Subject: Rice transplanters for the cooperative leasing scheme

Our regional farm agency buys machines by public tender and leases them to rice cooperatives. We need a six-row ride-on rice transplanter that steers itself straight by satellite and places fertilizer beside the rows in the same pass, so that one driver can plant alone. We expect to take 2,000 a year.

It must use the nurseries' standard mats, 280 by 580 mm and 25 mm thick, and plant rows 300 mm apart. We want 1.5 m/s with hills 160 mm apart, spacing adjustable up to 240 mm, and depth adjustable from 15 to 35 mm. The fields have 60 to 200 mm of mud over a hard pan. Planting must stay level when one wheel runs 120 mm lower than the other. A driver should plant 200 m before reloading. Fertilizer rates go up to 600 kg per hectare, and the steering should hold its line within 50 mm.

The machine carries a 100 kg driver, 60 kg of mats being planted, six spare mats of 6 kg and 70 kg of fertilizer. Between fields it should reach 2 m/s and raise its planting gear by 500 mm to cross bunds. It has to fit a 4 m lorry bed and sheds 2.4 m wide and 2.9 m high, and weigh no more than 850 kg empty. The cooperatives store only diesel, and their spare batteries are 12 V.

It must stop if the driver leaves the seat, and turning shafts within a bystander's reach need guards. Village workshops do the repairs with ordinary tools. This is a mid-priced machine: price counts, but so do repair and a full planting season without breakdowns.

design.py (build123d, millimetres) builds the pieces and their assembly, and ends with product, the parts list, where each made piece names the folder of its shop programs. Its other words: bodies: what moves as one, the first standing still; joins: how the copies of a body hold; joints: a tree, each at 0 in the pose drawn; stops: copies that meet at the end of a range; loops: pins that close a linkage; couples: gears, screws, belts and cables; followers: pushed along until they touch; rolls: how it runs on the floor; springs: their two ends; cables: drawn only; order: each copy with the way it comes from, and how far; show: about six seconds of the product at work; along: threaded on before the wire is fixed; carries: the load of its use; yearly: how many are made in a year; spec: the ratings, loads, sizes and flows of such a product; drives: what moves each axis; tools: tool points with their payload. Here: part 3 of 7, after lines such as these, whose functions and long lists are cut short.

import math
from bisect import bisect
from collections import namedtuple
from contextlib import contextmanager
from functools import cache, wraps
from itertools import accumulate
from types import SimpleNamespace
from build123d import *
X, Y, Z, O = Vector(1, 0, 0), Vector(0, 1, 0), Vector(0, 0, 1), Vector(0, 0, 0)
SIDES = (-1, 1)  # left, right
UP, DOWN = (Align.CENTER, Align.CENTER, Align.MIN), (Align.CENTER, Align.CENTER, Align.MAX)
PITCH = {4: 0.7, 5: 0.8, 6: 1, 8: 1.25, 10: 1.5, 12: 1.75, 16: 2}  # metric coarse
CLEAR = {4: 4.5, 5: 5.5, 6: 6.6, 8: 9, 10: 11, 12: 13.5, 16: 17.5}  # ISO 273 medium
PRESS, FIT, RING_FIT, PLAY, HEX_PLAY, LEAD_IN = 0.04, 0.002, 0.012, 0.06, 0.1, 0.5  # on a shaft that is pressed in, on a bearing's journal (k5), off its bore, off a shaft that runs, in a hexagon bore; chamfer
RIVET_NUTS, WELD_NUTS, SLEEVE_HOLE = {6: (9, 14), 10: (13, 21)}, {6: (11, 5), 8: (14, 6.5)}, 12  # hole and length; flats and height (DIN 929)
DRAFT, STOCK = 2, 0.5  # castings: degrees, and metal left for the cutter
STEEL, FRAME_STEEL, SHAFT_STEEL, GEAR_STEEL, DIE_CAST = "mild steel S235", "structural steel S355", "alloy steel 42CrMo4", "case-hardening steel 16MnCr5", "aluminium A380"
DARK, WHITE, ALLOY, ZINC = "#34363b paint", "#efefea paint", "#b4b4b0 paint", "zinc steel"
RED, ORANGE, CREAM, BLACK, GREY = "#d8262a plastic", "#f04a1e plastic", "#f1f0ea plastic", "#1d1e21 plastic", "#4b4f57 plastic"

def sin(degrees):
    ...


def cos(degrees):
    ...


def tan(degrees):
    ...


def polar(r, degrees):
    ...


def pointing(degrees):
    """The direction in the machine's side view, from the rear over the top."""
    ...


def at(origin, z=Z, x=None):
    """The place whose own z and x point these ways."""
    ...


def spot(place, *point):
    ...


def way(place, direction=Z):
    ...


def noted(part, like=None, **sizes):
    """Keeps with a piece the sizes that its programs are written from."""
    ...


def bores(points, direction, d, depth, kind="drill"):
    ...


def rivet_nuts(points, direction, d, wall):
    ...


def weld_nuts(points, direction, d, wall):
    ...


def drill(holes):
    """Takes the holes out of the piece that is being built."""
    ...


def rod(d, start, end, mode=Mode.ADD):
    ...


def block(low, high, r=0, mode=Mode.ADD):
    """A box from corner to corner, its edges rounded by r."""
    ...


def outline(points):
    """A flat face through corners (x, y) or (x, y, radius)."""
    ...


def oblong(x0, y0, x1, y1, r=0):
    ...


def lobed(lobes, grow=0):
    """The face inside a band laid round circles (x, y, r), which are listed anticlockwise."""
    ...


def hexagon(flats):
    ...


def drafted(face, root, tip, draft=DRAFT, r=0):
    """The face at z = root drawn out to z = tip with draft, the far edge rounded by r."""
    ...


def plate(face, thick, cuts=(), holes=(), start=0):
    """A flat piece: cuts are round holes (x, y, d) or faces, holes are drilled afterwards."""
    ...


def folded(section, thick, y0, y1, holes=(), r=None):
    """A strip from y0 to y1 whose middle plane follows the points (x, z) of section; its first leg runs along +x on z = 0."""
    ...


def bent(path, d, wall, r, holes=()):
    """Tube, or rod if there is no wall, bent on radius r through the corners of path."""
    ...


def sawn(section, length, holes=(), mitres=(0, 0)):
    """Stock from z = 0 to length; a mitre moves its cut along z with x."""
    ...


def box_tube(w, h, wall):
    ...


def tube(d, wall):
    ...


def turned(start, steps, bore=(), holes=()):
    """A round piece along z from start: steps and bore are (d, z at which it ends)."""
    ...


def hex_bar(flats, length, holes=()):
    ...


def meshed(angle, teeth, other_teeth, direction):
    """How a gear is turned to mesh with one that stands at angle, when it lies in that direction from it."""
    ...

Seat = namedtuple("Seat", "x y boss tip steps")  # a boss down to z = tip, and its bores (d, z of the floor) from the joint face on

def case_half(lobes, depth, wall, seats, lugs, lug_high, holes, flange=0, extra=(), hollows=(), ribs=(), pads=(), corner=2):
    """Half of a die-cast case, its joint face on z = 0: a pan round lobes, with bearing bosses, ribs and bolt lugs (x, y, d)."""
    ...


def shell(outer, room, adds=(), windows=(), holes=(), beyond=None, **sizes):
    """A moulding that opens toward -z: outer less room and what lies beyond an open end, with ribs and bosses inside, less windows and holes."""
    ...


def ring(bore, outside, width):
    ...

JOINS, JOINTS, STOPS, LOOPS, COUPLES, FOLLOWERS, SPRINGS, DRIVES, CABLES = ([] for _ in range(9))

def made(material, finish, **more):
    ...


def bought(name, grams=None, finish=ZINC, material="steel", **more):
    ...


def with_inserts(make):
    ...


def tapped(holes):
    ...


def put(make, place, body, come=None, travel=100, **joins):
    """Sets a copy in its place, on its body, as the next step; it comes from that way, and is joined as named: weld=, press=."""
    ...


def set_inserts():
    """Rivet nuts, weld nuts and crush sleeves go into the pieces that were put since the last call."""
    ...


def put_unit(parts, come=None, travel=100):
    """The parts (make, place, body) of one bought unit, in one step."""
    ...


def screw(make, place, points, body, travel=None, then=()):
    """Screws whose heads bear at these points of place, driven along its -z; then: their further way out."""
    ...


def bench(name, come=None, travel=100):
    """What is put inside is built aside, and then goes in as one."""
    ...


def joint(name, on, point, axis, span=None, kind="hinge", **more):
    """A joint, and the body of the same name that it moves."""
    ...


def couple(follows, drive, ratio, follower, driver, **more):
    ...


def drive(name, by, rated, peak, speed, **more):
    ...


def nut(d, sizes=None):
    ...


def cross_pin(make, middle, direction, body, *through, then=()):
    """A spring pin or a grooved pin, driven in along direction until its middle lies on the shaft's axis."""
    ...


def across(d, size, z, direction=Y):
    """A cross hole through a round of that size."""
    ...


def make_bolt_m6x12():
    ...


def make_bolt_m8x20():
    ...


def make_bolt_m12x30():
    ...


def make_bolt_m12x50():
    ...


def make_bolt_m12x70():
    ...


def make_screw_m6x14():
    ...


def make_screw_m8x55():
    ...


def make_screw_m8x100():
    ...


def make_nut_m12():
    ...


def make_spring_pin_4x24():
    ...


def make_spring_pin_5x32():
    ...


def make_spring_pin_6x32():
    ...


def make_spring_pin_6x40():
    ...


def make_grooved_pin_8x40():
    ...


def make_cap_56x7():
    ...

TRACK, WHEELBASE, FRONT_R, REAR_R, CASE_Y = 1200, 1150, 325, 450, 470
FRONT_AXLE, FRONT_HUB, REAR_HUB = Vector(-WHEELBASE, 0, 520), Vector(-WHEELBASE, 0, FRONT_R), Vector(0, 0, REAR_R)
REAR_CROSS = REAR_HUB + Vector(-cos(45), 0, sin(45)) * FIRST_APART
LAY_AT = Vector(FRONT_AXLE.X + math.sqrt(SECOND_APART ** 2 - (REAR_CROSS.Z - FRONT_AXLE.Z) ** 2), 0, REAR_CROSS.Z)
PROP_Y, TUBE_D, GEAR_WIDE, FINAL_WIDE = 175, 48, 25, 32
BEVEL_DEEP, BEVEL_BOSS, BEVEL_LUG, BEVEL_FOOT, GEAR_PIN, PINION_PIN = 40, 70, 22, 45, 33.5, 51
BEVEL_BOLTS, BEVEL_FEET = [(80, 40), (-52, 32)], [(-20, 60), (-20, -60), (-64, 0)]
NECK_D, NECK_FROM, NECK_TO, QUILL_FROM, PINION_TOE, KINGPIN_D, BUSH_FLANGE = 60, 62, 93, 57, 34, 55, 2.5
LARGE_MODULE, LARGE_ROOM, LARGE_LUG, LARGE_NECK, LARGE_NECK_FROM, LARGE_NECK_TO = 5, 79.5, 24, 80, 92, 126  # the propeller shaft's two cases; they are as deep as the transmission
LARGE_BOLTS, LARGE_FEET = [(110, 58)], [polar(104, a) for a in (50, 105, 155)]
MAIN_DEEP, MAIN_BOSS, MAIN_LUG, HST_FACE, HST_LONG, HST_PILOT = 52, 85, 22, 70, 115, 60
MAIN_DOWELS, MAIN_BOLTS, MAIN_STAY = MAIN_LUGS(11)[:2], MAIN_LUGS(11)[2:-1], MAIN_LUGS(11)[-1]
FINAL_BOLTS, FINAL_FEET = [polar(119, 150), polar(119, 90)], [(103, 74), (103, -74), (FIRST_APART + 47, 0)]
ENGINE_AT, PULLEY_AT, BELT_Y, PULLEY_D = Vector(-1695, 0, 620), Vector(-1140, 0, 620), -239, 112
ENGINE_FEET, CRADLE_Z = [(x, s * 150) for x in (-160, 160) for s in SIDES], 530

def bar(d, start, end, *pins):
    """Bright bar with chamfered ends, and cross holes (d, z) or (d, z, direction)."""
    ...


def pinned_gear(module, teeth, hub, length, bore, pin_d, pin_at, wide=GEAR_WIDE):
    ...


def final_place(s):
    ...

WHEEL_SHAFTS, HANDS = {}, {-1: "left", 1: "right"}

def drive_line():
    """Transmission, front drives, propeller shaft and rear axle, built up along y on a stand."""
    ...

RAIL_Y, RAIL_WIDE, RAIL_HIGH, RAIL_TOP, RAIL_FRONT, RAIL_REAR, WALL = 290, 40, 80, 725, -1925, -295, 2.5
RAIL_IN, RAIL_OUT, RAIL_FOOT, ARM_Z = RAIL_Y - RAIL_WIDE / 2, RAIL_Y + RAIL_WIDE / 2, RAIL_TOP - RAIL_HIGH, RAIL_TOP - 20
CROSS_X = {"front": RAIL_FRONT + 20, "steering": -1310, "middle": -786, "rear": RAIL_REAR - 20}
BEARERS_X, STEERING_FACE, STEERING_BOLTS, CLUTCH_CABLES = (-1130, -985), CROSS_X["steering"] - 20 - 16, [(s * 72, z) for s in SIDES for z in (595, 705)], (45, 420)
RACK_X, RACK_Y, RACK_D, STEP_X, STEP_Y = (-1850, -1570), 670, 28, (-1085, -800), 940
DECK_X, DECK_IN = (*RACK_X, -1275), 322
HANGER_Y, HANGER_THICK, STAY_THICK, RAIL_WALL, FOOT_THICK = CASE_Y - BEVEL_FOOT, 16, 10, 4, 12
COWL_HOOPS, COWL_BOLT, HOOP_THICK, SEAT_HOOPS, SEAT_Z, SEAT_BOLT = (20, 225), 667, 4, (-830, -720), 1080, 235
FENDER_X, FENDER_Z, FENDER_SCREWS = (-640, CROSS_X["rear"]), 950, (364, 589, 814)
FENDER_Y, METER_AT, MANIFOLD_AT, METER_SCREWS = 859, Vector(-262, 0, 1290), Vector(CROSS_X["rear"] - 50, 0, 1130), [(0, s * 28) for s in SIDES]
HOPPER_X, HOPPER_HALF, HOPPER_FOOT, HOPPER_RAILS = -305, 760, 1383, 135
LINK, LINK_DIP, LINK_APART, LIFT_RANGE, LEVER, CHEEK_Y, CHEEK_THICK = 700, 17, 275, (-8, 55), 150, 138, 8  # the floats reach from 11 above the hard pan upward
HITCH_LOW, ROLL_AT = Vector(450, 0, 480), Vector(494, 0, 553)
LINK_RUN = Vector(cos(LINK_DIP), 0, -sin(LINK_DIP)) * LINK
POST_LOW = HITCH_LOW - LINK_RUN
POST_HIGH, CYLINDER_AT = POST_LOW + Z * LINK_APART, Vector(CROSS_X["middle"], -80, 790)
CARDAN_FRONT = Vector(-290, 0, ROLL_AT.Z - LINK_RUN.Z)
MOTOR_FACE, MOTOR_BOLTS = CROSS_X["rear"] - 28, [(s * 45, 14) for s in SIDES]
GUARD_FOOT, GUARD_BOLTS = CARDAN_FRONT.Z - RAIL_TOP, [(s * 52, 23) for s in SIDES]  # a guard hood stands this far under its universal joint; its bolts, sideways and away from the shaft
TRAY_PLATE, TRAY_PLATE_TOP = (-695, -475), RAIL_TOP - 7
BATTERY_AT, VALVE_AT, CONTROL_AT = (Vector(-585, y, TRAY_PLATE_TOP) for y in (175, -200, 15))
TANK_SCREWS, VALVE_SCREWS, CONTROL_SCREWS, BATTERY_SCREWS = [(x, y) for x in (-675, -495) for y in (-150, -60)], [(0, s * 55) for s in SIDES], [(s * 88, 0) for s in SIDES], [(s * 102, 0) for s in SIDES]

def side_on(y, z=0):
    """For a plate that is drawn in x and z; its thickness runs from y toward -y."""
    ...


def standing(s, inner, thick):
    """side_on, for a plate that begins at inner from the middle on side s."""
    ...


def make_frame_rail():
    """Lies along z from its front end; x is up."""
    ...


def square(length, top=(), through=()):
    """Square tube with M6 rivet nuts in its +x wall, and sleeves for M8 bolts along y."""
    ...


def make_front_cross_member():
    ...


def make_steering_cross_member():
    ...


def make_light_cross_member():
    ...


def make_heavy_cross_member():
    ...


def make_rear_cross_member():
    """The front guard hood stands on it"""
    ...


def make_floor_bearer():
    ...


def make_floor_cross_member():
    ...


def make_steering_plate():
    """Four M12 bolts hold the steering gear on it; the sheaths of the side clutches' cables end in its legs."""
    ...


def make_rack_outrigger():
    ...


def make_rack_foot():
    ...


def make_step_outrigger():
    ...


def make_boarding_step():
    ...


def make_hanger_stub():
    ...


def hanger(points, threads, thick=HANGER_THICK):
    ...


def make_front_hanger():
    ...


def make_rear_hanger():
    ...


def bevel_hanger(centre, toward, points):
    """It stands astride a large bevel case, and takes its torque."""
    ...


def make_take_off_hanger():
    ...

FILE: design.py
@made(FRAME_STEEL, DARK)
def make_rear_bevel_hanger():
    x, z = REAR_CROSS.X, REAR_CROSS.Z
    return bevel_hanger(REAR_CROSS, -1, [(RAIL_REAR, RAIL_TOP - 10), (RAIL_REAR, RAIL_FOOT + 10), (x, z + 18), (x + 112, z + 26, 4), (x + 112, z + 60, 15), (x + 45, z + 130, 30)])


@made(STEEL, DARK)
def make_transmission_stay():
    x, z, under = FRONT_AXLE.X + MAIN_STAY[0], FRONT_AXLE.Z + MAIN_STAY[1], RAIL_TOP - 40
    return hanger([(CROSS_X["steering"] - 16, under), (x - 24, z - 2, 8), (x - 4, z - 14, 3), (x + 13, z + 7, 3), (CROSS_X["steering"] + 16, under)], [(x, z)], STAY_THICK)


@made(STEEL, DARK)
def make_engine_cradle():
    high = RAIL_FOOT - CRADLE_Z
    section = [(-RAIL_Y, high), (-RAIL_Y, 0), (RAIL_Y, 0), (RAIL_Y, high)]
    return strap(section, 8, 50, 20, bores([(s * ENGINE_FEET[0][1], 0, 4) for s in SIDES], -Z, CLEAR[10], 8))


def strap(section, thick, wide, r, holes=()):
    """Flat bar bent through the points (x, z) of section."""
    path = [Vector(x, 0, z) for x, z in section]
    part = folded(section, thick, -wide / 2, wide / 2, holes, r - thick / 2)
    return noted(part, part, path=path, radius=r, stock={"type": "rect", "w": thick, "h": wide, "r": 0})


@made(FRAME_STEEL, DARK)
def make_lift_post():
    x = CROSS_X["rear"]
    points = [(x - 20, RAIL_TOP), (x + 20, RAIL_TOP), (x + 20, RAIL_FOOT), (POST_LOW.X + 30, RAIL_FOOT, 30), (POST_LOW.X + 30, POST_HIGH.Z + 30, 30), (POST_LOW.X - 45, POST_HIGH.Z + 30, 30)]
    return plate(outline(points), CHEEK_THICK, [(p.X, p.Z, 20.3) for p in (POST_LOW, POST_HIGH)])


@made(FRAME_STEEL, DARK)
def make_cylinder_lug():
    x, z = CYLINDER_AT.X, CYLINDER_AT.Z
    return plate(outline([(x - 20, RAIL_TOP), (x + 20, RAIL_TOP), (x + 24, z + 24, 22), (x - 24, z + 24, 22), (x - 45, RAIL_TOP - 10, 20), (x - 30, RAIL_TOP - 55, 4), (x - 20, RAIL_TOP - 55)]), CHEEK_THICK, [(x, z, 20.3)])


@made(STEEL, DARK)
def make_planting_motor_plate():
    return plate(oblong(-62, -85, 62, 38, 10), 8, [(0, 0, 44), *((*p, CLEAR[8]) for p in MOTOR_BOLTS)])


@with_inserts
@made(STEEL, DARK)
def make_equipment_plate():
    threads = [(c.X + x, c.Y + y, 3) for c, points in ((VALVE_AT, VALVE_SCREWS), (CONTROL_AT, CONTROL_SCREWS), (BATTERY_AT, BATTERY_SCREWS)) for x, y in points]
    return plate(oblong(TRAY_PLATE[0] - 5, -RAIL_IN, TRAY_PLATE[1] + 5, RAIL_IN, 5), 3, [(*p, CLEAR[8]) for p in TANK_SCREWS], weld_nuts(threads, -Z, 6, 3))


@made(STEEL, DARK)
def make_fender_post():
    return square(FENDER_Z - RAIL_TOP)


@made(STEEL, DARK)
def make_hopper_post():
    return square(HOPPER_FOOT - 70 - RAIL_TOP)


@with_inserts
@made(STEEL, DARK)
def make_fender_arm():
    return square(FENDER_Y - RAIL_OUT, [y - RAIL_OUT for y in FENDER_SCREWS])


@made(STEEL, DARK)
def make_hopper_bearer():
    return square(2 * HOPPER_RAILS + 30)


BIN, BIN_SCREWS = 2 * HOPPER_HALF / 3, [(sx * HOPPER_RAILS, sy * 190) for sx in SIDES for sy in SIDES]


@with_inserts
@made(STEEL, DARK)
def make_hopper_rail():
    return sawn(box_tube(30, 30, WALL), 2 * HOPPER_HALF - 40, rivet_nuts([(15, 0, HOPPER_HALF - 20 + k * BIN + y) for k in (-1, 0, 1) for y in (-190, 190)], -X, 6, WALL))


METERS_Y, MANIFOLD_FROM, AIR_HOSE = [k * BIN + s * 115 for k in (-1, 0, 1) for s in SIDES], -660, 18


@made(STEEL, DARK)
def make_air_manifold():
    return sawn(tube(60, 2), HOPPER_HALF - 40 - MANIFOLD_FROM, bores([(30, 0, y - MANIFOLD_FROM) for y in METERS_Y], -X, AIR_HOSE, 4))


@made(STEEL, DARK)
def make_meter_plate():
    x, z, reach = METER_AT.X, METER_AT.Z, HOPPER_RAILS + 15
    face = outline([(HOPPER_X - reach, HOPPER_FOOT - 2), (HOPPER_X - reach, HOPPER_FOOT - 28, 8), (x - 30, z - 42, 20), (x + 36, z - 42, 20), (HOPPER_X + reach, HOPPER_FOOT - 28, 8), (HOPPER_X + reach, HOPPER_FOOT - 2)])
    return plate(face, 4, [(x, z, 16), *((x + u, z + v, CLEAR[6]) for u, v in METER_SCREWS)])


def handrail(s):
    x, y, top = FENDER_X[0], s * (FENDER_Y + 16), Vector(HOPPER_X - HOPPER_RAILS, s * (HOPPER_HALF - 45), HOPPER_FOOT - 30)
    return bent([(x, y, 700), (x, y, 1020), top - Z * 90, top], 22, 2, 66)


@made(STEEL, DARK)
def make_left_handrail():
    return handrail(-1)


@made(STEEL, DARK)
def make_right_handrail():
    return handrail(1)


@made(STEEL, DARK)
def make_fender_stay():
    x = FENDER_X[0]
    return plate(outline([(x - 18, FENDER_Z - 2), (x - 18, 660, 20), (-190, 975, 20), (-220, 1015, 20), (x + 18, 760, 10), (x + 18, FENDER_Z - 2)]), 5)


@made(STEEL, WHITE)
def make_riser():
    half = (FENDER_Y - RAIL_OUT) / 2
    return plate(oblong(-half, RAIL_TOP, half, FENDER_Z - 1, 6), 1.5)


@with_inserts
@made(STEEL, DARK)
def make_seat_hoop():
    half, low = RAIL_IN - 3, RAIL_FOOT + 25 - SEAT_Z
    return strap([(-half, low), (-half, 0), (half, 0), (half, low)], 6, 40, 18, weld_nuts([(s * SEAT_BOLT, 0, 3) for s in SIDES], -Z, 8, 6))


def main_frame():
    """MAG welded in a fixture, then powder coated; the rivet nuts are set last."""
    C = "chassis"
    along = lambda x, y, z, s: at((x, s * y, z), Y * s, Z)
    rails = {-1: put(make_frame_rail, at((RAIL_FRONT, -RAIL_Y, RAIL_TOP - RAIL_HIGH / 2), X, Z), C)}
    members = {name: put(make, along(x, -RAIL_IN, RAIL_TOP - high / 2, 1), C, Y, 30, weld=rails[-1])
               for (name, x), (make, high) in zip(CROSS_X.items(), [(make_front_cross_member, 40), (make_steering_cross_member, 40), (make_heavy_cross_member, RAIL_HIGH), (make_rear_cross_member, RAIL_HIGH)])}
    for x, make, high in zip(BEARERS_X, (make_floor_bearer, make_floor_cross_member), (20, 40)):
        members[x] = put(make, along(x, -RAIL_IN, RAIL_TOP - high / 2, 1), C, Y, 30, weld=rails[-1])
    rails[1] = put(make_frame_rail, at((RAIL_FRONT, RAIL_Y, RAIL_TOP - RAIL_HIGH / 2), X, Z), C, Y, 30, weld=list(members.values()))
    bearers, stays, posts = [], [], {}
    for s in SIDES:
        out, rail = Y * s, rails[s]
        put(make_rack_outrigger, along(DECK_X[-1], RAIL_OUT, ARM_Z, s), C, out, 30, weld=rail)
        for x in RACK_X:
            arm = put(make_rack_outrigger, along(x, RAIL_OUT, ARM_Z, s), C, out, 30, weld=rail)
            put(make_rack_foot, Pos(x, 0, 0) * side_on(s * (RACK_Y - RACK_D / 2 - FOOT_THICK) + FOOT_THICK * (s > 0), ARM_Z), C, out, 30, weld=arm)
        arms = [put(make_step_outrigger, along(x, RAIL_OUT, ARM_Z, s), C, out, 30, weld=rail) for x in STEP_X]
        put(make_boarding_step, Pos(sum(STEP_X) / 2, s * (STEP_Y - 35), RAIL_TOP - 40), C, -Z, 30, weld=arms)
        for x, make in ((FRONT_AXLE.X, make_front_hanger), (CROSS_X["rear"], make_rear_hanger)):
            stub = put(make_hanger_stub, along(x, RAIL_OUT, RAIL_TOP - RAIL_HIGH / 2, s), C, out, 30, weld=rail)
            put(make, standing(s, HANGER_Y - HANGER_THICK, HANGER_THICK), C, out, 30, weld=stub)
        put(make_lift_post, standing(s, CHEEK_Y, CHEEK_THICK), C, X + Z, 40, weld=members["rear"])
        put(make_cylinder_lug, side_on(CYLINDER_AT.Y + s * 20 + CHEEK_THICK * (s > 0)), C, Z, 30, weld=members["middle"])
        arms = []
        for x, make in zip(FENDER_X, (make_fender_post, make_hopper_post)):
            post = put(make, Pos(x, s * RAIL_Y, RAIL_TOP), C, Z, 30, weld=rail)
            posts.setdefault(x, []).append(post)
            arms.append(put(make_fender_arm, along(x, RAIL_OUT, FENDER_Z - 20, s), C, out, 30, weld=post))
        stays.append(put(make_fender_stay, standing(s, FENDER_Y, 5), C, out, 30, weld=arms))
        put(make_riser, at((FENDER_X[0] - 20, s * (RAIL_OUT + FENDER_Y) / 2, 0), -X, Y) * Rot(0, 0, 180), C, -X, 30, weld=arms[0])
        bearers.append(put(make_hopper_bearer, at((HOPPER_X - HOPPER_RAILS - 15, s * RAIL_Y, HOPPER_FOOT - 50), X, Z), C, Z, 30, weld=post))
    for s in SIDES:
        put(make_engine_cradle, at((ENGINE_AT.X + s * ENGINE_FEET[-1][0], 0, CRADLE_Z), Z, Y), C, -Z, 30, weld=list(rails.values()))
    tops = [put(make_hopper_rail, along(HOPPER_X + s * HOPPER_RAILS, 20 - HOPPER_HALF, HOPPER_FOOT - 15, 1), C, Z, 30, weld=bearers) for s in SIDES]
    pipe = put(make_air_manifold, at(MANIFOLD_AT + Y * MANIFOLD_FROM, Y, Z), C, -X, 30, weld=posts[FENDER_X[1]])
    for s, make, stay in zip(SIDES, (make_left_handrail, make_right_handrail), stays):
        put(make, Location(), C, Y * s, 60, weld=[stay, tops[0]])
    put(make_meter_plate, side_on(20 - HOPPER_HALF), C, -Y, 30, weld=tops)
    for x in FENDER_X:
        put(make_light_cross_member, along(x, -RAIL_IN, FENDER_Z - 20, 1), C, -X, 50, weld=posts[x])
    for x in SEAT_HOOPS:
        put(make_seat_hoop, at((x, 0, SEAT_Z - 3), Z, Y), C, Z, 70, weld=list(rails.values()))
    put(make_transmission_stay, side_on(MAIN_LUG + STAY_THICK), C, -Z, 30, weld=members["steering"])
    put(make_steering_plate, at(X * STEERING_FACE, X, Y), C, -X, 30, weld=members["steering"])
    put(make_take_off_hanger, standing(1, PROP_Y + LARGE_LUG, HANGER_THICK), C, -Z, 50, weld=members[BEARERS_X[1]])
    put(make_rear_bevel_hanger, standing(1, PROP_Y + LARGE_LUG, HANGER_THICK), C, X, 30, weld=members["rear"])
    put(make_planting_motor_plate, at((MOTOR_FACE, 0, CARDAN_FRONT.Z), X, Y), C, -X, 30, weld=members["rear"])
    put(make_equipment_plate, Pos(0, 0, TRAY_PLATE_TOP - 3), C, -Z, 90, weld=list(rails.values()))
    set_inserts()
    put(make_cap_56x7, at(MANIFOLD_AT + Y * (HOPPER_HALF - 47), Y), C, Y, 20, press=pipe)


def hang_drive_line():
    with bench("drive line", [Vector(20, 0, -45), Z * -300]):
        pulley = drive_line()
    for s in SIDES:
        screw(make_screw_m8x100, at(FRONT_AXLE + Y * (s * CASE_Y), Y * s, -Z), [(*f, BEVEL_FOOT) for f in BEVEL_FEET], "chassis", 130, [X * -200])
        screw(make_screw_m8x100, final_place(s), [(*f, BEVEL_FOOT) for f in FINAL_FEET], "chassis")
    for centre, toward in ((LAY_AT, 1), (REAR_CROSS, -1)):
        for x, y in LARGE_FEET:
            travel, then = (112, [X * 400]) if toward < 0 else (72, [X * -105, Z * 400] if y < 50 else [Z * 400])
            screw(make_bolt_m12x70, at(centre + Y * (PROP_Y - LARGE_LUG), -Y, X), [(toward * x, y)], "chassis", travel, then)
    screw(make_screw_m8x55, at(FRONT_AXLE, -Y, X), [(*MAIN_STAY, MAIN_LUG)], "chassis")
    return pulley


# ---------------------------------------------------------------- steering below the wheel

WHEEL_AT, RAKE, STEERING_RATIO, PITMAN_SWING = Vector(-1270, 0, 1440), 10, 10.5, 36
COLUMN = at(WHEEL_AT, (sin(RAKE), 0, cos(RAKE)), X)
PITMAN_X, PITMAN, KNUCKLE_PIN, KNUCKLE_Z, BALL_WIDE, ROD_END = -1390, 150, (-140, 40), 349, 22, 54
PITMAN_Z, COLUMN_TOP, STEER_GEARS = KNUCKLE_Z + 2 * BALL_WIDE, -290, (2, 48, 16)
STEER_MOTOR = Vector(0, STEER_GEARS[0] * sum(STEER_GEARS[1:]) / 2, COLUMN_TOP)
COLUMN_FOOT = (PITMAN_X - WHEEL_AT.X) / sin(RAKE)  # where the two shafts meet, inside the gearbox
PITMAN_LONG = round(spot(COLUMN, 0, 0, COLUMN_FOOT).Z - PITMAN_Z)
COLUMN_SCREWS, GEAR_MOTOR_SCREWS = [(s * 24, 0) for s in SIDES], [(s * 24, 0) for s in SIDES]
TIE_ROD = math.hypot(FRONT_AXLE.X + KNUCKLE_PIN[0] - PITMAN_X - PITMAN, CASE_Y + KNUCKLE_PIN[1])
STEERING_GEAR = "hydraulic power steering gearbox 10.5:1 with column and angle sensor"
GEAR_MOTOR = "planetary gear motor 12 V 250 W, 8 N m at 300 rpm, with encoder"
STEERING_THREADS = bores([spot(COLUMN, *p, COLUMN_TOP) for p in COLUMN_SCREWS], -way(COLUMN), 6, 12)

@bought(STEERING_GEAR, 9500, "cast iron", "cast iron", threads=tapped(STEERING_THREADS))
def make_steering_gear():
    axis = lambda z: spot(COLUMN, 0, 0, z)
    with BuildPart() as p:
        block((PITMAN_X - 55, -55, 575), (STEERING_FACE, 55, RAIL_TOP), 10)
        block((STEERING_FACE - 16, -88, 579), (STEERING_FACE, 88, 721))
        rod(52, (PITMAN_X, 0, PITMAN_Z + 44), (PITMAN_X, 0, 580))
        rod(84, axis(-745), axis(-620))
        rod(40, axis(-630), axis(COLUMN_TOP))
        rod(63, axis(COLUMN_TOP - 14), axis(COLUMN_TOP))
        rod(20.1, axis(COLUMN_FOOT - 4), axis(COLUMN_TOP), Mode.SUBTRACT)
        rod(25.1, (PITMAN_X, 0, PITMAN_Z), (PITMAN_X, 0, PITMAN_Z + PITMAN_LONG + 0.1), Mode.SUBTRACT)
        drill(STEERING_THREADS + bores([(STEERING_FACE, *q) for q in STEERING_BOLTS], -X, CLEAR[12], 16))
    return p.part


@bought(STEERING_GEAR, 1600, "steel")
def make_steering_shaft():
    """The worm and sector inside the gearbox are drawn as a ball in a cup."""
    with BuildPart() as p:
        add(bar(20, round(COLUMN_FOOT) + 6, -25, (6, COLUMN_TOP + 28), (6, -50)))
        with Locations(Z * COLUMN_FOOT):
            Sphere(9)
    return p.part


@bought(STEERING_GEAR, 1380, "steel")
def make_pitman_shaft():
    with BuildPart() as p:
        add(bar(25, 0, PITMAN_LONG, (8, 27)))
        with Locations(Z * (spot(COLUMN, 0, 0, COLUMN_FOOT).Z - PITMAN_Z)):
            Sphere(9.1, mode=Mode.SUBTRACT)
    return p.part


@bought(GEAR_MOTOR, 1900, "black paint", threads=tapped(bores(GEAR_MOTOR_SCREWS, -Z, 6, 12)))
def make_gear_motor():
    with BuildPart() as p:
        Cylinder(31, 70, align=DOWN)
        Cylinder(29, 165, align=DOWN)
        rod(12.1, O, Z * -20, Mode.SUBTRACT)
        drill(bores(GEAR_MOTOR_SCREWS, -Z, 6, 12))
    return p.part


@bought(GEAR_MOTOR, 46, "steel")
def make_gear_motor_shaft():
    return bar(12, -19.9, 36, (4, 28))


@made(STEEL, ZINC)
def make_steering_motor_plate():
    cuts = [(x, y + dy, d) for dy, points in ((0, COLUMN_SCREWS), (STEER_MOTOR.Y, GEAR_MOTOR_SCREWS)) for x, y, d in [(0, 0, 22), *((*p, CLEAR[6]) for p in points)]]
    return plate(lobed([(0, 0, 39), (0, STEER_MOTOR.Y + 4, 36)]), 4, cuts)


@made(GEAR_STEEL, "steel")
def make_column_gear():
    return pinned_gear(*STEER_GEARS[:2], 32, 22, 20, 6, 16, 10)


@made(GEAR_STEEL, "steel")
def make_steering_pinion():
    return pinned_gear(*STEER_GEARS[::2], 24, 22, 12, 4, 16, 10)


@bought("steering wheel 360, three spokes, bore 20", 1100, "#55585e plastic", "PP")
def make_steering_wheel():
    with BuildPart() as p:
        with BuildSketch(Plane.XZ):
            add(oblong(155, -14, 180, 14, 10))
        revolve(axis=Axis.Z)
        rod(56, Z * -68, Z * -10)
        for a in (65, 180, 295):
            add(drafted(oblong(15, -16, 161, 16), -6, 4, 0.5).moved(Rot(0, 0, a) * Pos(0, 0, -25) * Rot(0, -9, 0)))
        rod(20.1, Z * -68, Z * -24, Mode.SUBTRACT)
        drill(across(6, 56, -50))
    return p.part


@made(STEEL, DARK)
def make_pitman_arm():
    """Each ear pulls the cable of the side clutch that is on the inside of the turn."""
    ear = CLUTCH_CABLES[0]
    return plate(lobed([(0, ear, 11), (0, 0, 26), (0, -ear, 11), (PITMAN, 0, 16)]), 10, [(0, 0, 25.3), (PITMAN, 0, 12.2), *((0, s * ear, 8) for s in SIDES)])


@made(STEEL, DARK)
def make_pitman_hub():
    return turned(10, [(40, 43)], [(25.1, 43)], holes=across(8, 40, 27))


@made(FRAME_STEEL, DARK)
def make_knuckle_plate():
    z, nose = KNUCKLE_Z - 10 - FRONT_R, KNUCKLE_PIN[0] - 25
    face = outline([(nose, z), (nose, z - 30, 10), (-60, -48, 20), (-16, -80, 14), (16, -80, 14), (78, -36, 20), (78, 10, 20), (26, 46, 25), (-24, 46, 25), (-56, z, 15)])
    return plate(face, STAY_THICK, [(0, 0, 64)], bores([(v, u, STAY_THICK) for u, v in BEVEL_FEET], -Z, 8, STAY_THICK, "tap"))


@made(STEEL, DARK)
def make_steering_arm():
    reach = KNUCKLE_PIN[1] + BEVEL_FOOT
    return plate(outline([(-22, -5 - reach), (22, -5 - reach), (18, 18, 16), (-18, 18, 16)]), 10, [(0, 0, 12.2)])


@made(STEEL, ZINC)
def make_tie_rod():
    length = round(TIE_ROD - 2 * ROD_END + 44)
    return sawn({"type": "hex", "af": 19}, length, bores([O], Z, 12, 26, "blind") + bores([Z * length], -Z, 12, 26, "blind"))


@bought("ISO4035 M12")
def make_lock_nut_m12():
    return nut(12, (18, 6))


@made(STEEL, ZINC)
def make_rod_end_spacer():
    return sawn(tube(20, 3.9), BALL_WIDE)


@bought("rod end M12 male, bore 12, ISO 12240-4", 60, threads=[{"male": True, "d": 12, "pitch": PITCH[12], "from": [22, 0, 0], "to": [ROD_END, 0, 0]}])
def make_rod_end():
    with BuildPart() as p:
        Cylinder(16, 12)
        rod(12, X * 13.6, X * ROD_END)
        Sphere(11.03, mode=Mode.SUBTRACT)
    return p.part


@bought("rod end M12 male, bore 12, ISO 12240-4", 24, "steel")
def make_rod_end_ball():
    with BuildPart() as p:
        Cylinder(8.5, BALL_WIDE, align=UP)
        with Locations(Z * (BALL_WIDE / 2)):
            Sphere(11)
        Cylinder(6.01, BALL_WIDE, align=UP, mode=Mode.SUBTRACT)
    return p.part


def steering():
    C, up = "chassis", way(COLUMN)
    column = joint("steering", C, spot(COLUMN, 0, 0, COLUMN_TOP - 30), up, [-PITMAN_SWING * STEERING_RATIO, PITMAN_SWING * STEERING_RATIO])
    pitman = joint("pitman", C, (PITMAN_X, 0, PITMAN_Z + 70), Z)
    rotor = joint("steering motor", C, spot(COLUMN, *STEER_MOTOR - Z * 10), up)
    foot, top, turn = Pos(PITMAN_X, 0, PITMAN_Z), COLUMN * Pos(0, 0, COLUMN_TOP), Rot(0, 0, meshed(0, *STEER_GEARS[1:], 90))
    unit = put_unit([(make_steering_gear, Location(), C), (make_steering_shaft, COLUMN, column), (make_pitman_shaft, foot, pitman)], Z, 380)
    screw(make_bolt_m12x30, at(X * (STEERING_FACE - 16), -X, -Y), STEERING_BOLTS, C)
    with bench("steering motor", up, 280):
        put(make_steering_motor_plate, top, C)
        seat = COLUMN * Pos(STEER_MOTOR)
        motor = put_unit([(make_gear_motor, seat, C), (make_gear_motor_shaft, seat * turn, rotor)], -up, 45)
        screw(make_screw_m6x14, seat * Pos(0, 0, 4), GEAR_MOTOR_SCREWS, C)
        pinion = put(make_steering_pinion, seat * turn * Pos(0, 0, 12), rotor, up, 40)
        cross_pin(make_spring_pin_4x24, spot(seat, 0, 0, 28), way(seat * turn, Y), rotor, pinion, motor[1])
    screw(make_screw_m6x14, top * Pos(0, 0, 4), COLUMN_SCREWS, C)
    gear = put(make_column_gear, top * Pos(0, 0, 12), column, up, 280)
    cross_pin(make_spring_pin_6x32, spot(top, 0, 0, 28), Y, column, gear, unit[1])
    with bench("pitman arm", -Z, 60):
        arm = put(make_pitman_arm, foot, pitman)
        hub = put(make_pitman_hub, foot, pitman, Z, 20, weld=arm)
    cross_pin(make_grooved_pin_8x40, spot(foot, 0, 0, 27), Y, pitman, hub, unit[2])
    inner = Vector(PITMAN_X + PITMAN, 0, 0)
    for s in SIDES:
        knuckle, low, z = f"{HANDS[s]} knuckle", FRONT_HUB + Y * (s * CASE_Y), KNUCKLE_Z + BALL_WIDE * (s < 0)
        outer = Vector(low.X + KNUCKLE_PIN[0], low.Y + s * KNUCKLE_PIN[1], 0)
        with bench(f"{HANDS[s]} steering arm", -Y * s, 40):
            side = put(make_knuckle_plate, Pos(low.X, 0, low.Z) * standing(s, HANGER_Y - STAY_THICK, STAY_THICK), knuckle)
            put(make_steering_arm, at(outer + Z * (KNUCKLE_Z - 10), Z, X * s), knuckle, Z, 30, weld=side)
        screw(make_screw_m8x100, at(low, Y * s, Z), [(*f, BEVEL_FOOT) for f in BEVEL_FEET], knuckle)
        if s < 0:
            put(make_rod_end_spacer, Pos(outer + Z * KNUCKLE_Z), knuckle, Z, 20)
        run, middle = (outer - inner).normalized(), Z * (z + BALL_WIDE / 2)
        tie = joint(f"{HANDS[s]} tie rod", pitman, inner + middle, Z)
        with bench(tie, -X, 80):
            put(make_tie_rod, at((inner + outer) / 2 + middle - run * (make_tie_rod().sizes.length / 2), run, run.cross(Z)), tie)
            for end, toward, body in ((inner, run, pitman), (outer, -run, knuckle)):
                with bench(f"{tie} end on {body}", -toward, 30):
                    put_unit([(make_rod_end, at(end + middle, Z, toward), tie), (make_rod_end_ball, Pos(end + Z * z), body)])
                    put(make_lock_nut_m12, at((inner + outer) / 2 + middle - toward * (make_tie_rod().sizes.length / 2), -toward, run.cross(Z)), tie, toward, 32)
        screw(make_bolt_m12x70 if s < 0 else make_bolt_m12x50, Pos(outer), [(0, 0, z + BALL_WIDE)], knuckle)
        put(make_nut_m12, at(outer + Z * (KNUCKLE_Z - 10), -Z), knuckle, -Z, 25)
        LOOPS.append({"between": [tie, knuckle], "at": outer + middle, "axis": Z})
    put(make_nut_m12, Pos(inner + Z * (PITMAN_Z + 10)), pitman, Y, 60)
    screw(make_bolt_m12x70, at(inner + Z * KNUCKLE_Z, -Z), [(0, 0)], pitman)
    couple(pitman, column, -1 / STEERING_RATIO, unit[2], unit[1], unit=True)  # the pitman arm points to the rear and the steering arms ahead, so the sector turns against the column
    couple(rotor, column, -STEER_GEARS[1] / STEER_GEARS[2], pinion, gear)
    drive(column, motor, 22, 45, 600)
    return unit[1]


# ---------------------------------------------------------------- lift linkage, hitch, cardan shaft and its guard

LINK_BAR_Y, LEVER_TURN, EYE_WIDE = 100, -100, 39
LINK_FRAME = lambda pin_at, y=0: at(pin_at + Y * y, -Y, LINK_RUN)
LEVER_TIP = spot(LINK_FRAME(POST_HIGH, CYLINDER_AT.Y), *polar(LEVER, LEVER_TURN))
CYLINDER_SET, CYLINDER_SHUT, CYLINDER_OPEN = ((spot(LINK_FRAME(POST_HIGH, CYLINDER_AT.Y), *polar(LEVER, LEVER_TURN + turn)) - CYLINDER_AT).length for turn in (0, *LIFT_RANGE))
LIFT_DROP, LIFT_STROKE = round(CYLINDER_SHUT - CYLINDER_SET), round(CYLINDER_OPEN - CYLINDER_SET)  # about the planting height that is drawn
CARDAN_REAR, YOKE_IN, YOKE_PIN, CARDAN_HEX, CARDAN_SLIDE = CARDAN_FRONT + LINK_RUN, 23, 32, 19, 6
HITCH_PLATE_X, HITCH_BUSH, HEAD_PLATE_X, ROLL_PINS, ROLL_X = 440, (426, 478), 478.5, ((-110, 690), (160, 690)), 505
STUD, EYE_THICK, EYE_PIN, KEEPER_GROOVE, KEEPER_SCREWS = 16.5, 20, 12, 55, [polar(37.5, s * 55) for s in SIDES]
HITCH_THICK, BUSH_D, LINING = 12, 86, (65, 50)
GUARD_D, GUARD_WALL, GUARD_FROM, GUARD_SPIGOT, SPIGOT_WALL = 36, 1.5, 78, 20, 2.5  # the tube is caught between the cones' shoulders, on their spigots
CONE_HALF, CONE_WALL, CONE_CORNER, CONE_LIP = 30.5, 3, 10, -12
CONE_TOP = [(CONE_LIP, 46), (10, 45), (38, 29), (GUARD_FROM, 27.5)]  # along the shaft, and above it: a visor, which turns under the hood
GUARD_HOOD_HALF, GUARD_HOOD_TOP, GUARD_HOOD_SPAN, GUARD_SHEET, GUARD_FLANGE = 34, 50, (-12, 36), 2, 64  # inside, from the joint's centre
PIVOT_D, PIVOT_PLAY, SHELF_THICK, SHELF_NOTCH = 6, 0.3, 6, 30
CYLINDER = "hydraulic cylinder 50 / 30, stroke 160, 160 bar, eyes 20"
PLANTING_MOTOR = "hydraulic orbit motor 32 cc with speed sensor, 630 rpm, 50 N m at 110 bar"
UNIVERSAL = "universal joint 40 with needle bearings, DIN 808, 45 degrees, bores 20 and hexagon 19"
ACTUATOR = "linear actuator 12 V, 2000 N, stroke 50, self-locking, with potentiometer"


@made(FRAME_STEEL, DARK)
def make_link_bar():
    return plate(lobed([(0, 0, 27), (LINK, 0, 24)]), 8, [(0, 0, 30.2), (LINK, 0, 30.2)])


@made(FRAME_STEEL, DARK)
def make_lever_bar():
    tip = polar(LEVER, LEVER_TURN)
    face = outline([(-38, 40, 36), (LINK + 24, 24, 23), (LINK + 24, -24, 23), (60, -46, 60), (tip[0] + 22, tip[1] - 26, 20), (tip[0] - 26, tip[1] - 20, 20)])
    return plate(face, 8, [(0, 0, 30.2), (LINK, 0, 30.2), (*tip, 20.3)])


@made(FRAME_STEEL, DARK)
def make_link_tube():
    return sawn(tube(30, 4.9), 2 * CHEEK_Y - 1)


def pivot(half):
    return bar(20, -half - 11, half + 11, (5, -half - 3), (5, half + 3))


@made("steel C45", ZINC)
def make_link_pin():
    return pivot(CHEEK_Y + CHEEK_THICK)


@made("steel C45", ZINC)
def make_cylinder_pin():
    return pivot(20 + CHEEK_THICK)


@made(STEEL, DARK)
def make_hitch_cheek():
    return plate(lobed([(HITCH_LOW.X, HITCH_LOW.Z + k * LINK_APART, 25) for k in (0, 1)]), CHEEK_THICK, [(HITCH_LOW.X, HITCH_LOW.Z + k * LINK_APART, 20.3) for k in (0, 1)])


@made(FRAME_STEEL, DARK)
def make_hitch_plate():
    (y, z), low = ROLL_PINS[0], ROLL_AT.Z - 36
    points = [(-CHEEK_Y, low), (-60, low, 10), (-30, low - 16, 20), (30, low - 16, 20), (60, low, 10), (CHEEK_Y, low), (CHEEK_Y, z - 60), (y + 45, z - 60, 20), (y + 18, z + 16, 8), (-CHEEK_Y, z + 16)]
    return plate(outline(points), HITCH_THICK, [(0, ROLL_AT.Z, BUSH_D + 0.2)])


@made(STEEL, DARK)
def make_roll_bush():
    return turned(HITCH_BUSH[0], [(BUSH_D, HITCH_BUSH[1])], [(LINING[0], HITCH_BUSH[1])], holes=bores([(*p, HITCH_BUSH[0]) for p in KEEPER_SCREWS], Z, 5, 12, "blind"))


@bought("plain bush 60 x 65 x 50, steel with PTFE lining", 185, "steel")
def make_roll_lining():
    return ring(NECK_D + 0.05, LINING[0] + 2 * PRESS, LINING[1])


@made(STEEL, ZINC)
def make_roll_keeper():
    """Its fork lies in the roll quill's groove."""
    half = KEEPER_GROOVE / 2 + 0.2
    return plate(outline([(-16, -44, 4), (44, -44, 30), (44, 44, 30), (-16, 44, 4), (-16, half), (half, half, half - 0.1), (half, -half, half - 0.1), (-16, -half)]), 3, [(*p, CLEAR[5]) for p in KEEPER_SCREWS], start=-3)


def stud(d, high):
    return turned(0, [(d, high), (EYE_PIN, high + EYE_THICK + 0.5)], holes=bores([Z * (high + EYE_THICK + 0.5)], -Z, 6, 14, "blind"))


@made(FRAME_STEEL, DARK)
def make_long_stud():
    return stud(24, ROLL_X - HITCH_PLATE_X - HITCH_THICK)


@made(FRAME_STEEL, WHITE)
def make_short_stud():
    return stud(18, STUD)


def eye(d, wide, bore):
    """About y at the origin, on the piece that is being built."""
    rod(d, Y * (-wide / 2), Y * (wide / 2))
    rod(bore, Y * -wide, Y * wide, Mode.SUBTRACT)


@bought(CYLINDER, 4600, "black paint")
def make_cylinder_barrel():
    with BuildPart() as p:
        rod(30, O, Z * 40)
        rod(60, Z * 36, Z * (CYLINDER_SHUT - 90))
        rod(22, (0, 0, 60), (42, 0, 60))  # G3/8 port
        rod(30.1, Z * 120, Z * CYLINDER_SHUT, Mode.SUBTRACT)
        eye(42, EYE_WIDE, 20.1)
    return p.part


@bought(CYLINDER, 2000, "chrome")
def make_cylinder_rod():
    with BuildPart() as p:
        rod(30, O, Z * -340)
        eye(42, EYE_WIDE, 20.1)
    return p.part


@bought(ACTUATOR, 1000, "black paint", "aluminium")
def make_actuator_case():
    with BuildPart() as p:
        rod(16, O, Z * 20)
        block((-18, -18, 16), (62, 18, 46), 8)
        rod(32, Z * 40, Z * 210)
        rod(36, (42, 0, 40), (42, 0, 135))
        rod(20.1, Z * 70, Z * 210, Mode.SUBTRACT)
        eye(24, EYE_THICK, EYE_PIN + 0.1)
    return p.part


@bought(ACTUATOR, 200, "stainless steel")
def make_actuator_rod():
    with BuildPart() as p:
        rod(20, Z * -14, Z * -165)
        rod(16, O, Z * -20)
        eye(24, EYE_THICK, EYE_PIN + 0.1)
    return p.part


@bought(PLANTING_MOTOR, 3900, "cast iron", "cast iron", threads=tapped(bores(MOTOR_BOLTS, -Z, 8, 16)))
def make_planting_motor():
    with BuildPart() as p:
        extrude(oblong(-58, -20, 58, 30, 12), -18)
        extrude(oblong(-34, -29, 34, 40, 14), -120)
        rod(43.8, O, Z * 6)
        rod(20.1, Z * -30, Z * 6, Mode.SUBTRACT)
        drill(bores(MOTOR_BOLTS, -Z, 8, 16))
    return p.part


@bought(PLANTING_MOTOR, 130, "steel")
def make_planting_motor_shaft():
    return bar(20, YOKE_IN, CARDAN_FRONT.X - MOTOR_FACE + 29.9, (6, YOKE_PIN))


def yoke(bore, end):
    """Its ears lie on x, its hub toward +z."""
    with BuildPart() as p:
        rod(40, Z * 22, Z * end)
        with BuildSketch(Plane.YZ.offset(13), Plane.YZ.offset(-18.5)):
            add(outline([(-7, -7, 6.9), (7, -7, 6.9), (7, 23), (-7, 23)]))
        extrude(amount=5.5)
        rod(8.1, X * -20, X * 20, Mode.SUBTRACT)
        extrude(bore.moved(Pos(0, 0, 22)), end - 22, Z, mode=Mode.SUBTRACT)
        drill(across(6, 40, YOKE_PIN))
    return p.part


@bought(UNIVERSAL, 170, "blackened steel")
def make_yoke():
    return yoke(lobed([(0, 0, 10.02)]), 41)


@bought(UNIVERSAL, 370, "blackened steel")
def make_hexagon_yoke():
    return yoke(hexagon(CARDAN_HEX + HEX_PLAY), 70)


@bought(UNIVERSAL, 45, "steel")
def make_yoke_cross():
    with BuildPart() as p:
        for axis in (X, Y):
            rod(8, axis * -18.5, axis * 18.5)
            rod(11, axis * -12.9, axis * 12.9)
        Box(14, 14, 13)
    return p.part


@made("steel C45", "blackened steel")
def make_cardan_shaft():
    """Pinned in the front yoke; it slides in the rear one."""
    return hex_bar(CARDAN_HEX, LINK - 2 * YOKE_IN - CARDAN_SLIDE, across(6, CARDAN_HEX, YOKE_PIN - YOKE_IN))


@made(STEEL, DARK)
def make_guard_tube():
    """It stands still round the cardan shaft"""
    return sawn(tube(GUARD_D, GUARD_WALL), LINK - 2 * GUARD_FROM)


@made("PP", BLACK)
def make_guard_cone():
    """It covers a universal joint, and pivots on that joint's centre; its lower lip is cut back for the yoke's swing"""
    half = lambda z: CONE_HALF - (z - CONE_LIP) * tan(DRAFT)
    rows = [(z, -half(z), top, half(z), CONE_CORNER) for z, top in CONE_TOP]
    spigot = lambda wall, root: drafted(lobed([(0, 0, GUARD_D / 2 - GUARD_WALL + PRESS - wall)]), root, GUARD_FROM + GUARD_SPIGOT, DRAFT / 2)
    outer, room = rounded_loft(rows).fuse(spigot(0, GUARD_FROM)), rounded_loft(rows, CONE_WALL).fuse(spigot(SPIGOT_WALL, GUARD_FROM - CONE_WALL))
    beyond = Solid.make_box(400, 400, 200, Plane((-200, -200, 0))).moved(at((CONE_LIP, 0, CONE_LIP), (-1, 0, -1), Z))
    holes = [h for s in SIDES for h in bores([Y * (s * CONE_HALF)], Y * -s, PIVOT_D + PIVOT_PLAY, CONE_WALL + 2)]
    return shell(outer, room, holes=holes, beyond=beyond, wall=CONE_WALL)


@with_inserts
@made(STEEL, DARK)
def make_guard_hood():
    """It covers the yoke behind a cone's mouth, and carries that cone's pivots"""
    mid, foot = GUARD_HOOD_HALF + GUARD_SHEET / 2, GUARD_SHEET / 2
    section = [(-GUARD_FLANGE, 0), (-mid, 0), (-mid, GUARD_FOOT + GUARD_HOOD_TOP), (mid, GUARD_FOOT + GUARD_HOOD_TOP), (mid, 0), (GUARD_FLANGE, 0)]
    holes = bores([(*p, foot) for p in GUARD_BOLTS], -Z, CLEAR[6], GUARD_SHEET) + [h for s in SIDES for h in weld_nuts([(s * GUARD_HOOD_HALF, 0, GUARD_FOOT - foot)], X * s, 8, GUARD_SHEET)]
    return folded(section, GUARD_SHEET, *GUARD_HOOD_SPAN, holes)


@made(STEEL, DARK)
def make_guard_shelf():
    """The rear guard hood stands on it; it is notched for the roll bush"""
    front, back, notch = -GUARD_HOOD_SPAN[0], HITCH_PLATE_X - CARDAN_REAR.X, HITCH_BUSH[0] - 2 - CARDAN_REAR.X
    half = [(GUARD_FLANGE, front, 4), (GUARD_FLANGE, back), (SHELF_NOTCH, back), (SHELF_NOTCH, notch, 3)]
    return plate(outline(half + [(-x, *rest) for x, *rest in half[::-1]]), SHELF_THICK, holes=bores(GUARD_BOLTS, -Z, 6, SHELF_THICK, "tap"), start=-SHELF_THICK)


@bought("hexagon head set screw M8 x 16 with dog point, DIN 561, zinc plated, with locking patch", 8, threads=[{"male": True, "d": 8, "pitch": PITCH[8], "from": [0, 0, 0], "to": [0, 0, -12]}])
def make_pivot_screw():
    with BuildPart() as p:
        extrude(hexagon(10), 6)
        Cylinder(4, 12, align=DOWN)
        Cylinder(PIVOT_D / 2, 16, align=DOWN)
    return p.part


def guard_seat(centre, s):
    """Under a universal joint, y away from the shaft; s is -1 at the front and 1 at the rear."""
    return at(centre - Z * GUARD_FOOT, Z, Y * -s)


def guard_hood(centre, s, body, away):
    """It comes down over a cone and is bolted fast; then two dog points enter the cone's sides."""
    seat, way_out = guard_seat(centre, s), [Z * 90, away]
    with bench(body + " guard hood", way_out):
        put(make_guard_hood, seat * Pos(0, 0, GUARD_SHEET / 2), body)
        set_inserts()
    screw(make_bolt_m6x12, seat * Pos(0, 0, GUARD_SHEET), GUARD_BOLTS, body, then=way_out)
    for side in SIDES:
        screw(make_pivot_screw, at(centre, Y * side), [(0, 0, GUARD_HOOD_HALF + GUARD_SHEET + WELD_NUTS[8][1])], body, 18)


def pinned(make, centre, body):
    """A pivot pin along y, kept by a spring pin at each end."""
    name = put(make, at(centre, Y, Z), body, -Y, 2 * make().sizes.steps[0][1] + 10)
    for s in SIDES:
        cross_pin(make_spring_pin_5x32, centre + Y * (s * (make().sizes.steps[0][1] - 8)), X, body, name)


def actuator(name, on, base, other, tip, pins, aside, span):
    """Its eyes go onto two studs that point along pins; the motor lies toward aside."""
    run = (tip - base).normalized()
    case = joint(name + " actuator", on, base, pins)
    joint(name, case, base + run * 190, run, span, "slide")
    frame = at(base, run, aside - pins * aside.dot(pins))
    unit = put_unit([(make_actuator_case, frame, case), (make_actuator_rod, Pos(tip - base) * frame, name)], pins, 30)
    for point, body in ((base, on), (tip, other)):
        screw(make_bolt_m6x12, at(point, pins), [(0, 0, EYE_THICK / 2 + 0.5)], body)
    LOOPS.append({"between": [name, other], "at": tip, "axis": pins})
    drive(name, unit, 2000, 2600, 12, brake=True)


def lift():
    C = "chassis"
    lower, upper = joint("lower link", C, POST_LOW, -Y), joint("upper link", C, POST_HIGH, -Y)
    hitch, barrel = joint("hitch", lower, HITCH_LOW, -Y), joint("lift cylinder", C, CYLINDER_AT, -Y)
    run = (LEVER_TIP - CYLINDER_AT).normalized()
    frame = at(CYLINDER_AT, run, Z)
    joint("lift", barrel, LEVER_TIP - run * 120, run, [LIFT_DROP, LIFT_STROKE], "slide")
    bars = {lower: [(make_link_bar, -LINK_BAR_Y), (make_link_bar, LINK_BAR_Y + 8)], upper: [(make_lever_bar, CYLINDER_AT.Y - 20), (make_lever_bar, CYLINDER_AT.Y + 28), (make_link_bar, LINK_BAR_Y + 8)]}
    for body, front in ((lower, POST_LOW), (upper, POST_HIGH)):
        with bench(body, [Z * 25, X * 700] if body == upper else Z, 90):
            tubes = put_unit([(make_link_tube, at(p - Y * (CHEEK_Y - 0.5), Y), body) for p in (front, front + LINK_RUN)])
            for make, y in bars[body]:
                put(make, LINK_FRAME(front, y), body, Y, 260, weld=tubes)
            if body == upper:
                unit = put_unit([(make_cylinder_barrel, frame, barrel), (make_cylinder_rod, Pos(LEVER_TIP - CYLINDER_AT) * frame, "lift")], -X, 80)
                pinned(make_cylinder_pin, LEVER_TIP, upper)
        pinned(make_link_pin, front, C)
        if body == lower:
            yoke = cardan()
    with bench("hitch", X, 90):
        web = put(make_hitch_plate, at(X * HITCH_PLATE_X, X, Y), hitch)
        bush = put(make_roll_bush, at(Z * ROLL_AT.Z, X, Z), hitch, X, 60, weld=web)
        put(make_guard_shelf, guard_seat(CARDAN_REAR, 1), hitch, -X, 30, weld=web)
        put(make_long_stud, at((HITCH_PLATE_X + HITCH_THICK, *ROLL_PINS[0]), X), hitch, X, 30, weld=web)
        for s in SIDES:
            put(make_hitch_cheek, standing(s, CHEEK_Y, CHEEK_THICK), hitch, Y * s, 30, weld=web)
        put(make_roll_lining, at((HITCH_BUSH[0] + 1, 0, ROLL_AT.Z), X), hitch, X, 60, press=bush)
    for k in (0, 1):
        pinned(make_link_pin, HITCH_LOW + Z * (k * LINK_APART), hitch)
    pinned(make_cylinder_pin, CYLINDER_AT, C)
    LOOPS.extend([{"between": [upper, hitch], "at": POST_HIGH + LINK_RUN, "axis": Y}, {"between": ["lift", upper], "at": LEVER_TIP, "axis": Y}])
    drive("lift", unit, 27000, 31000, 55, brake=True)
    return yoke


def cardan():
    """Two joints in a Z, parallel to the links, from the planting motor to the feed case's pinion."""
    run = LINK_RUN.normalized()
    normal = run.cross(Y)
    rear_cross = joint("rear spider", "planting", CARDAN_REAR, Y)
    shaft = joint("cardan", rear_cross, CARDAN_REAR, normal)
    front_cross = joint("front spider", shaft, CARDAN_FRONT, normal)
    rotor = joint("planting motor", "chassis", CARDAN_FRONT - X * 65, X)
    guard = joint("guard", "chassis", CARDAN_FRONT + Y * (CONE_HALF - CONE_WALL), -Y)  # it swings with the links, as a third one
    LOOPS.extend({"between": [front_cross, rotor], "at": CARDAN_FRONT + Y * (s * 16), "axis": Y} for s in SIDES)  # one for each trunnion
    LOOPS.append({"between": [guard, "hitch"], "at": CARDAN_REAR + Y * (CONE_HALF - CONE_WALL), "axis": Y})
    universal = lambda centre, s, body, cross: [(make_hexagon_yoke, at(centre, run * -s, normal), shaft), (make_yoke_cross, at(centre, run, Y), cross), (make_yoke, at(centre, X * s, Y), body)]
    face = at((MOTOR_FACE, 0, CARDAN_FRONT.Z), X, Y)
    unit = put_unit([(make_planting_motor, face, "chassis"), (make_planting_motor_shaft, at(CARDAN_FRONT, -X, Y), rotor)], [X * -38, Z * 300])
    screw(make_bolt_m8x20, face, [(*p, 8) for p in MOTOR_BOLTS], "chassis")
    with bench("cardan", X, 100):
        middle = put(make_cardan_shaft, at(CARDAN_FRONT + run * YOKE_IN, run, normal), shaft)
        front = put_unit(universal(CARDAN_FRONT, -1, rotor, front_cross), -run, 60)
        cross_pin(make_spring_pin_6x40, CARDAN_FRONT + run * YOKE_PIN, Y, shaft, front[0], middle)
    cross_pin(make_spring_pin_6x40, CARDAN_FRONT - X * YOKE_PIN, -Z, rotor, front[2], unit[1], then=[X * 120])
    with bench("guard", run, LINK + 150):
        pipe = put(make_guard_tube, at(CARDAN_FRONT + run * GUARD_FROM, run), guard)
        for centre, inward in ((CARDAN_FRONT, run), (CARDAN_REAR, -run)):
            put(make_guard_cone, at(centre, inward, Z), guard, -inward, GUARD_SPIGOT + 5, press=pipe)
    guard_hood(CARDAN_FRONT, -1, "chassis", X * 150)
    rear = put_unit(universal(CARDAN_REAR, 1, "planting", rear_cross), run, 200)
    drive("planting", unit, 40, 50, 3720)  # 20 l/min; 310 rpm on the rotary shafts, where the torque limiter lets go at 80 N m
    return rear[2]


# ---------------------------------------------------------------- rotary planting heads and chain cases

ROW, ROWS = 300, 6
SLOPE, GATE = 56, Vector(955, 0, 318)  # the tray's foot, and where the mats meet the gate rail
TRAY = at(GATE, (sin(SLOPE), 0, cos(SLOPE)), (-cos(SLOPE), 0, sin(SLOPE)))  # x up the slope, y to the left, z out of the tray
CHAIN_PITCH, CHAIN_TEETH, CHAIN_LINKS, CHAIN_DIP, DROP_DIP = 12.7, 13, 68, 0, 60  # 08B-1
CHAIN_CENTRES = (CHAIN_LINKS - CHAIN_TEETH) / 2 * CHAIN_PITCH
CHAIN_R = CHAIN_PITCH / 2 / sin(180 / CHAIN_TEETH)
FEED_AT = Vector(597.5, 0, ROLL_AT.Z)
CROSS_AT = FEED_AT + pointing(-DROP_DIP) * CHAIN_CENTRES
ROTARY_AT = CROSS_AT + pointing(CHAIN_DIP) * CHAIN_CENTRES
HEX = 17  # the planting shafts are hexagon bar
CHAIN_ROOM, CHAIN_DEEP, CHAIN_SEAT, CHAIN_SEAL, CHAIN_BOSS, CHAIN_LUG, SUN_SCREW = 33.5, 12, 24, 31.5, 62, 18, 54
CHAIN_BOLTS = [(x, 40) for x in (25, 105, 285)]  # each half has a clear hole at +y and a thread at -y
CHAIN_FEET = [(-39, 22), (-39, -22)]
CHAIN_TAIL = (CHAIN_CENTRES + 41, 0)
# Sun, idlers and planets are equal ellipses that turn about a focus. They take each claw's tip nearly square through the mat, and swing the claw
# from 14 degrees below level at the gate to 63 at the bottom of its kidney-shaped path, which stands the seedlings up
ROTARY_TEETH, ROTARY_STEP, ROTARY_OVAL, ROTARY_WIDE = 21, 44, 0.15, 13.6  # the step between their pivots is their long axis; eccentricity
SUN_ANGLE, MEAN_DIP, CASE_ANGLE, PUSH_ANGLE = -32, 29, 245, 250  # the sun's far end; the claw below level; the case as drawn, and as the cam lets go
ROTARY_JOINT, ROTARY_DEEP, ROTARY_WALL, ROTARY_ROOM, ROTARY_LUG = 86, 7, 3.5, 32, 12
ROTARY_INNER, ROTARY_OUTER, ROTARY_END = 21, 27, 28  # bosses on each side of the joint
ROTARY_BOLTED = ROTARY_JOINT + ROTARY_END + 0.3
ROTARY_LOBES = [(-2 * ROTARY_STEP, 0, ROTARY_ROOM), (2 * ROTARY_STEP, 0, ROTARY_ROOM)]
ROTARY_BOLTS, ROTARY_DOWELS = [(sx * 1.5 * ROTARY_STEP, sy * 38) for sx in SIDES for sy in SIDES], [(0, s * 38) for s in SIDES]
SUN_HUB, SUN_TIP, SUN_START, PLANET_HUB, PLANET_TIP, ROTARY_PIN = 30, 29, 46, 20, 19, 8
BOND = 0.12  # play on a hardened piece's flatted seat: the flat carries the torque, and retaining compound fills the play
SUN_SEAT, PLANET_SEAT, CAM_FLAT, CAM_PIN_AT = (26, 12), (18, 7.5), 3, 5  # diameter and flat; the cam pin's flat and cross pin
ARM_JOINT, ARM_DEEP, ARM_WALL, ARM_HUB_END, ARM_SCREW = 162, 24, 3, 118, 126
ROD_D, ROD_V, ROD_Z, ROD_STROKE = 6, 26, ROW / 2, 16
ROCKER_AT, ROCKER_THICK, ROCKER_TOE, ROCKER_COCKED = (-14, -26), 6, 2, 17.5
CAM_LOW, CAM_HIGH = 8, 16
ARM_LOBES = [(-50, ROD_V, 7.5), (*ROCKER_AT, 10), (0, 0, 19), (14, ROD_V, 7.5)]
ARM_SCREWS = [(-44.5, -3), (23.5, -1)]
NOSE_FROM, NOSE_TO, CLAW_V, CLAW_TIP, CLAW_WIDE, CLAW_THICK, CLAW_SCREWS = 20, 57, 42, 120, 12.5, 2, (27.5, 40.5)
ROD_BUSH, ROD_BUSH_DEEP, ROD_WIPER = (10, 7), 15, 4
ROD_PIN_U = ROCKER_AT[0] - (ROD_V - ROCKER_AT[1]) * tan(ROCKER_COCKED)
SPRING_SEAT, SPRING_D, SPRING_WIRE, SPRING_FREE = -55.5, 9, 1, 43
SPRING_FITTED = ROD_PIN_U - 1.5 - SPRING_SEAT


def passed_on(angle):
    """How far an elliptical gear turns from its near end, while its mate turns by angle from its far end."""
    return 2 * math.degrees(math.atan2((1 + ROTARY_OVAL) * sin(angle / 2), (1 - ROTARY_OVAL) * cos(angle / 2)))


def gear_turns(case):
    """Of the idler and the planet in their case, when their end of it points that way."""
    idler = passed_on((case - SUN_ANGLE) % 360)
    return idler, -passed_on(idler)


PLANET_FLAT = 180 + MEAN_DIP - SUN_ANGLE  # from the planet's far end to the claw


@made(DIE_CAST, ALLOY)
def make_chain_case_half():
    lobes = [(0, 0, CHAIN_ROOM), (CHAIN_CENTRES, 0, CHAIN_ROOM)]
    front = Seat(0, 0, 55, -CHAIN_SEAL, [(47, -CHAIN_SEAT), (40, -CHAIN_SEAL)])
    rear = Seat(CHAIN_CENTRES, 0, 44, -CHAIN_BOSS, [(47, -CHAIN_SEAT), (40, -CHAIN_SEAL), (SUN_TIP, -CHAIN_BOSS)])
    lugs = [(x, s * y, 13) for x, y in CHAIN_BOLTS for s in SIDES] + [(x, y, 18) for x, y in CHAIN_FEET] + [(*CHAIN_TAIL, 17)]
    holes = bores(CHAIN_BOLTS, -Z, CLEAR[6], CHAIN_LUG) + bores([(x, -y) for x, y in CHAIN_BOLTS], -Z, 6, CHAIN_LUG, "tap")
    holes += bores([*CHAIN_FEET, CHAIN_TAIL], -Z, CLEAR[8], CHAIN_LUG) + bores([(CHAIN_CENTRES + 22.5, 0, -SUN_SCREW)], -X, 6, 8.5, "tap")
    collar = drafted(lobed([(CHAIN_CENTRES, 0, 28)]), -CHAIN_DEEP, -CHAIN_SEAL - 2, r=3)
    webs = [drafted(lobed([(x, y, 8.5), (0.8 * x, 0.8 * y, 8.5)]), 0, -CHAIN_DEEP - 3) for x, y in CHAIN_FEET]
    return case_half(lobes, CHAIN_DEEP, 4, [front, rear], lugs, CHAIN_LUG, holes, extra=[collar, *webs], ribs=[((27, 0), (CHAIN_CENTRES - 27, 0), 6)])
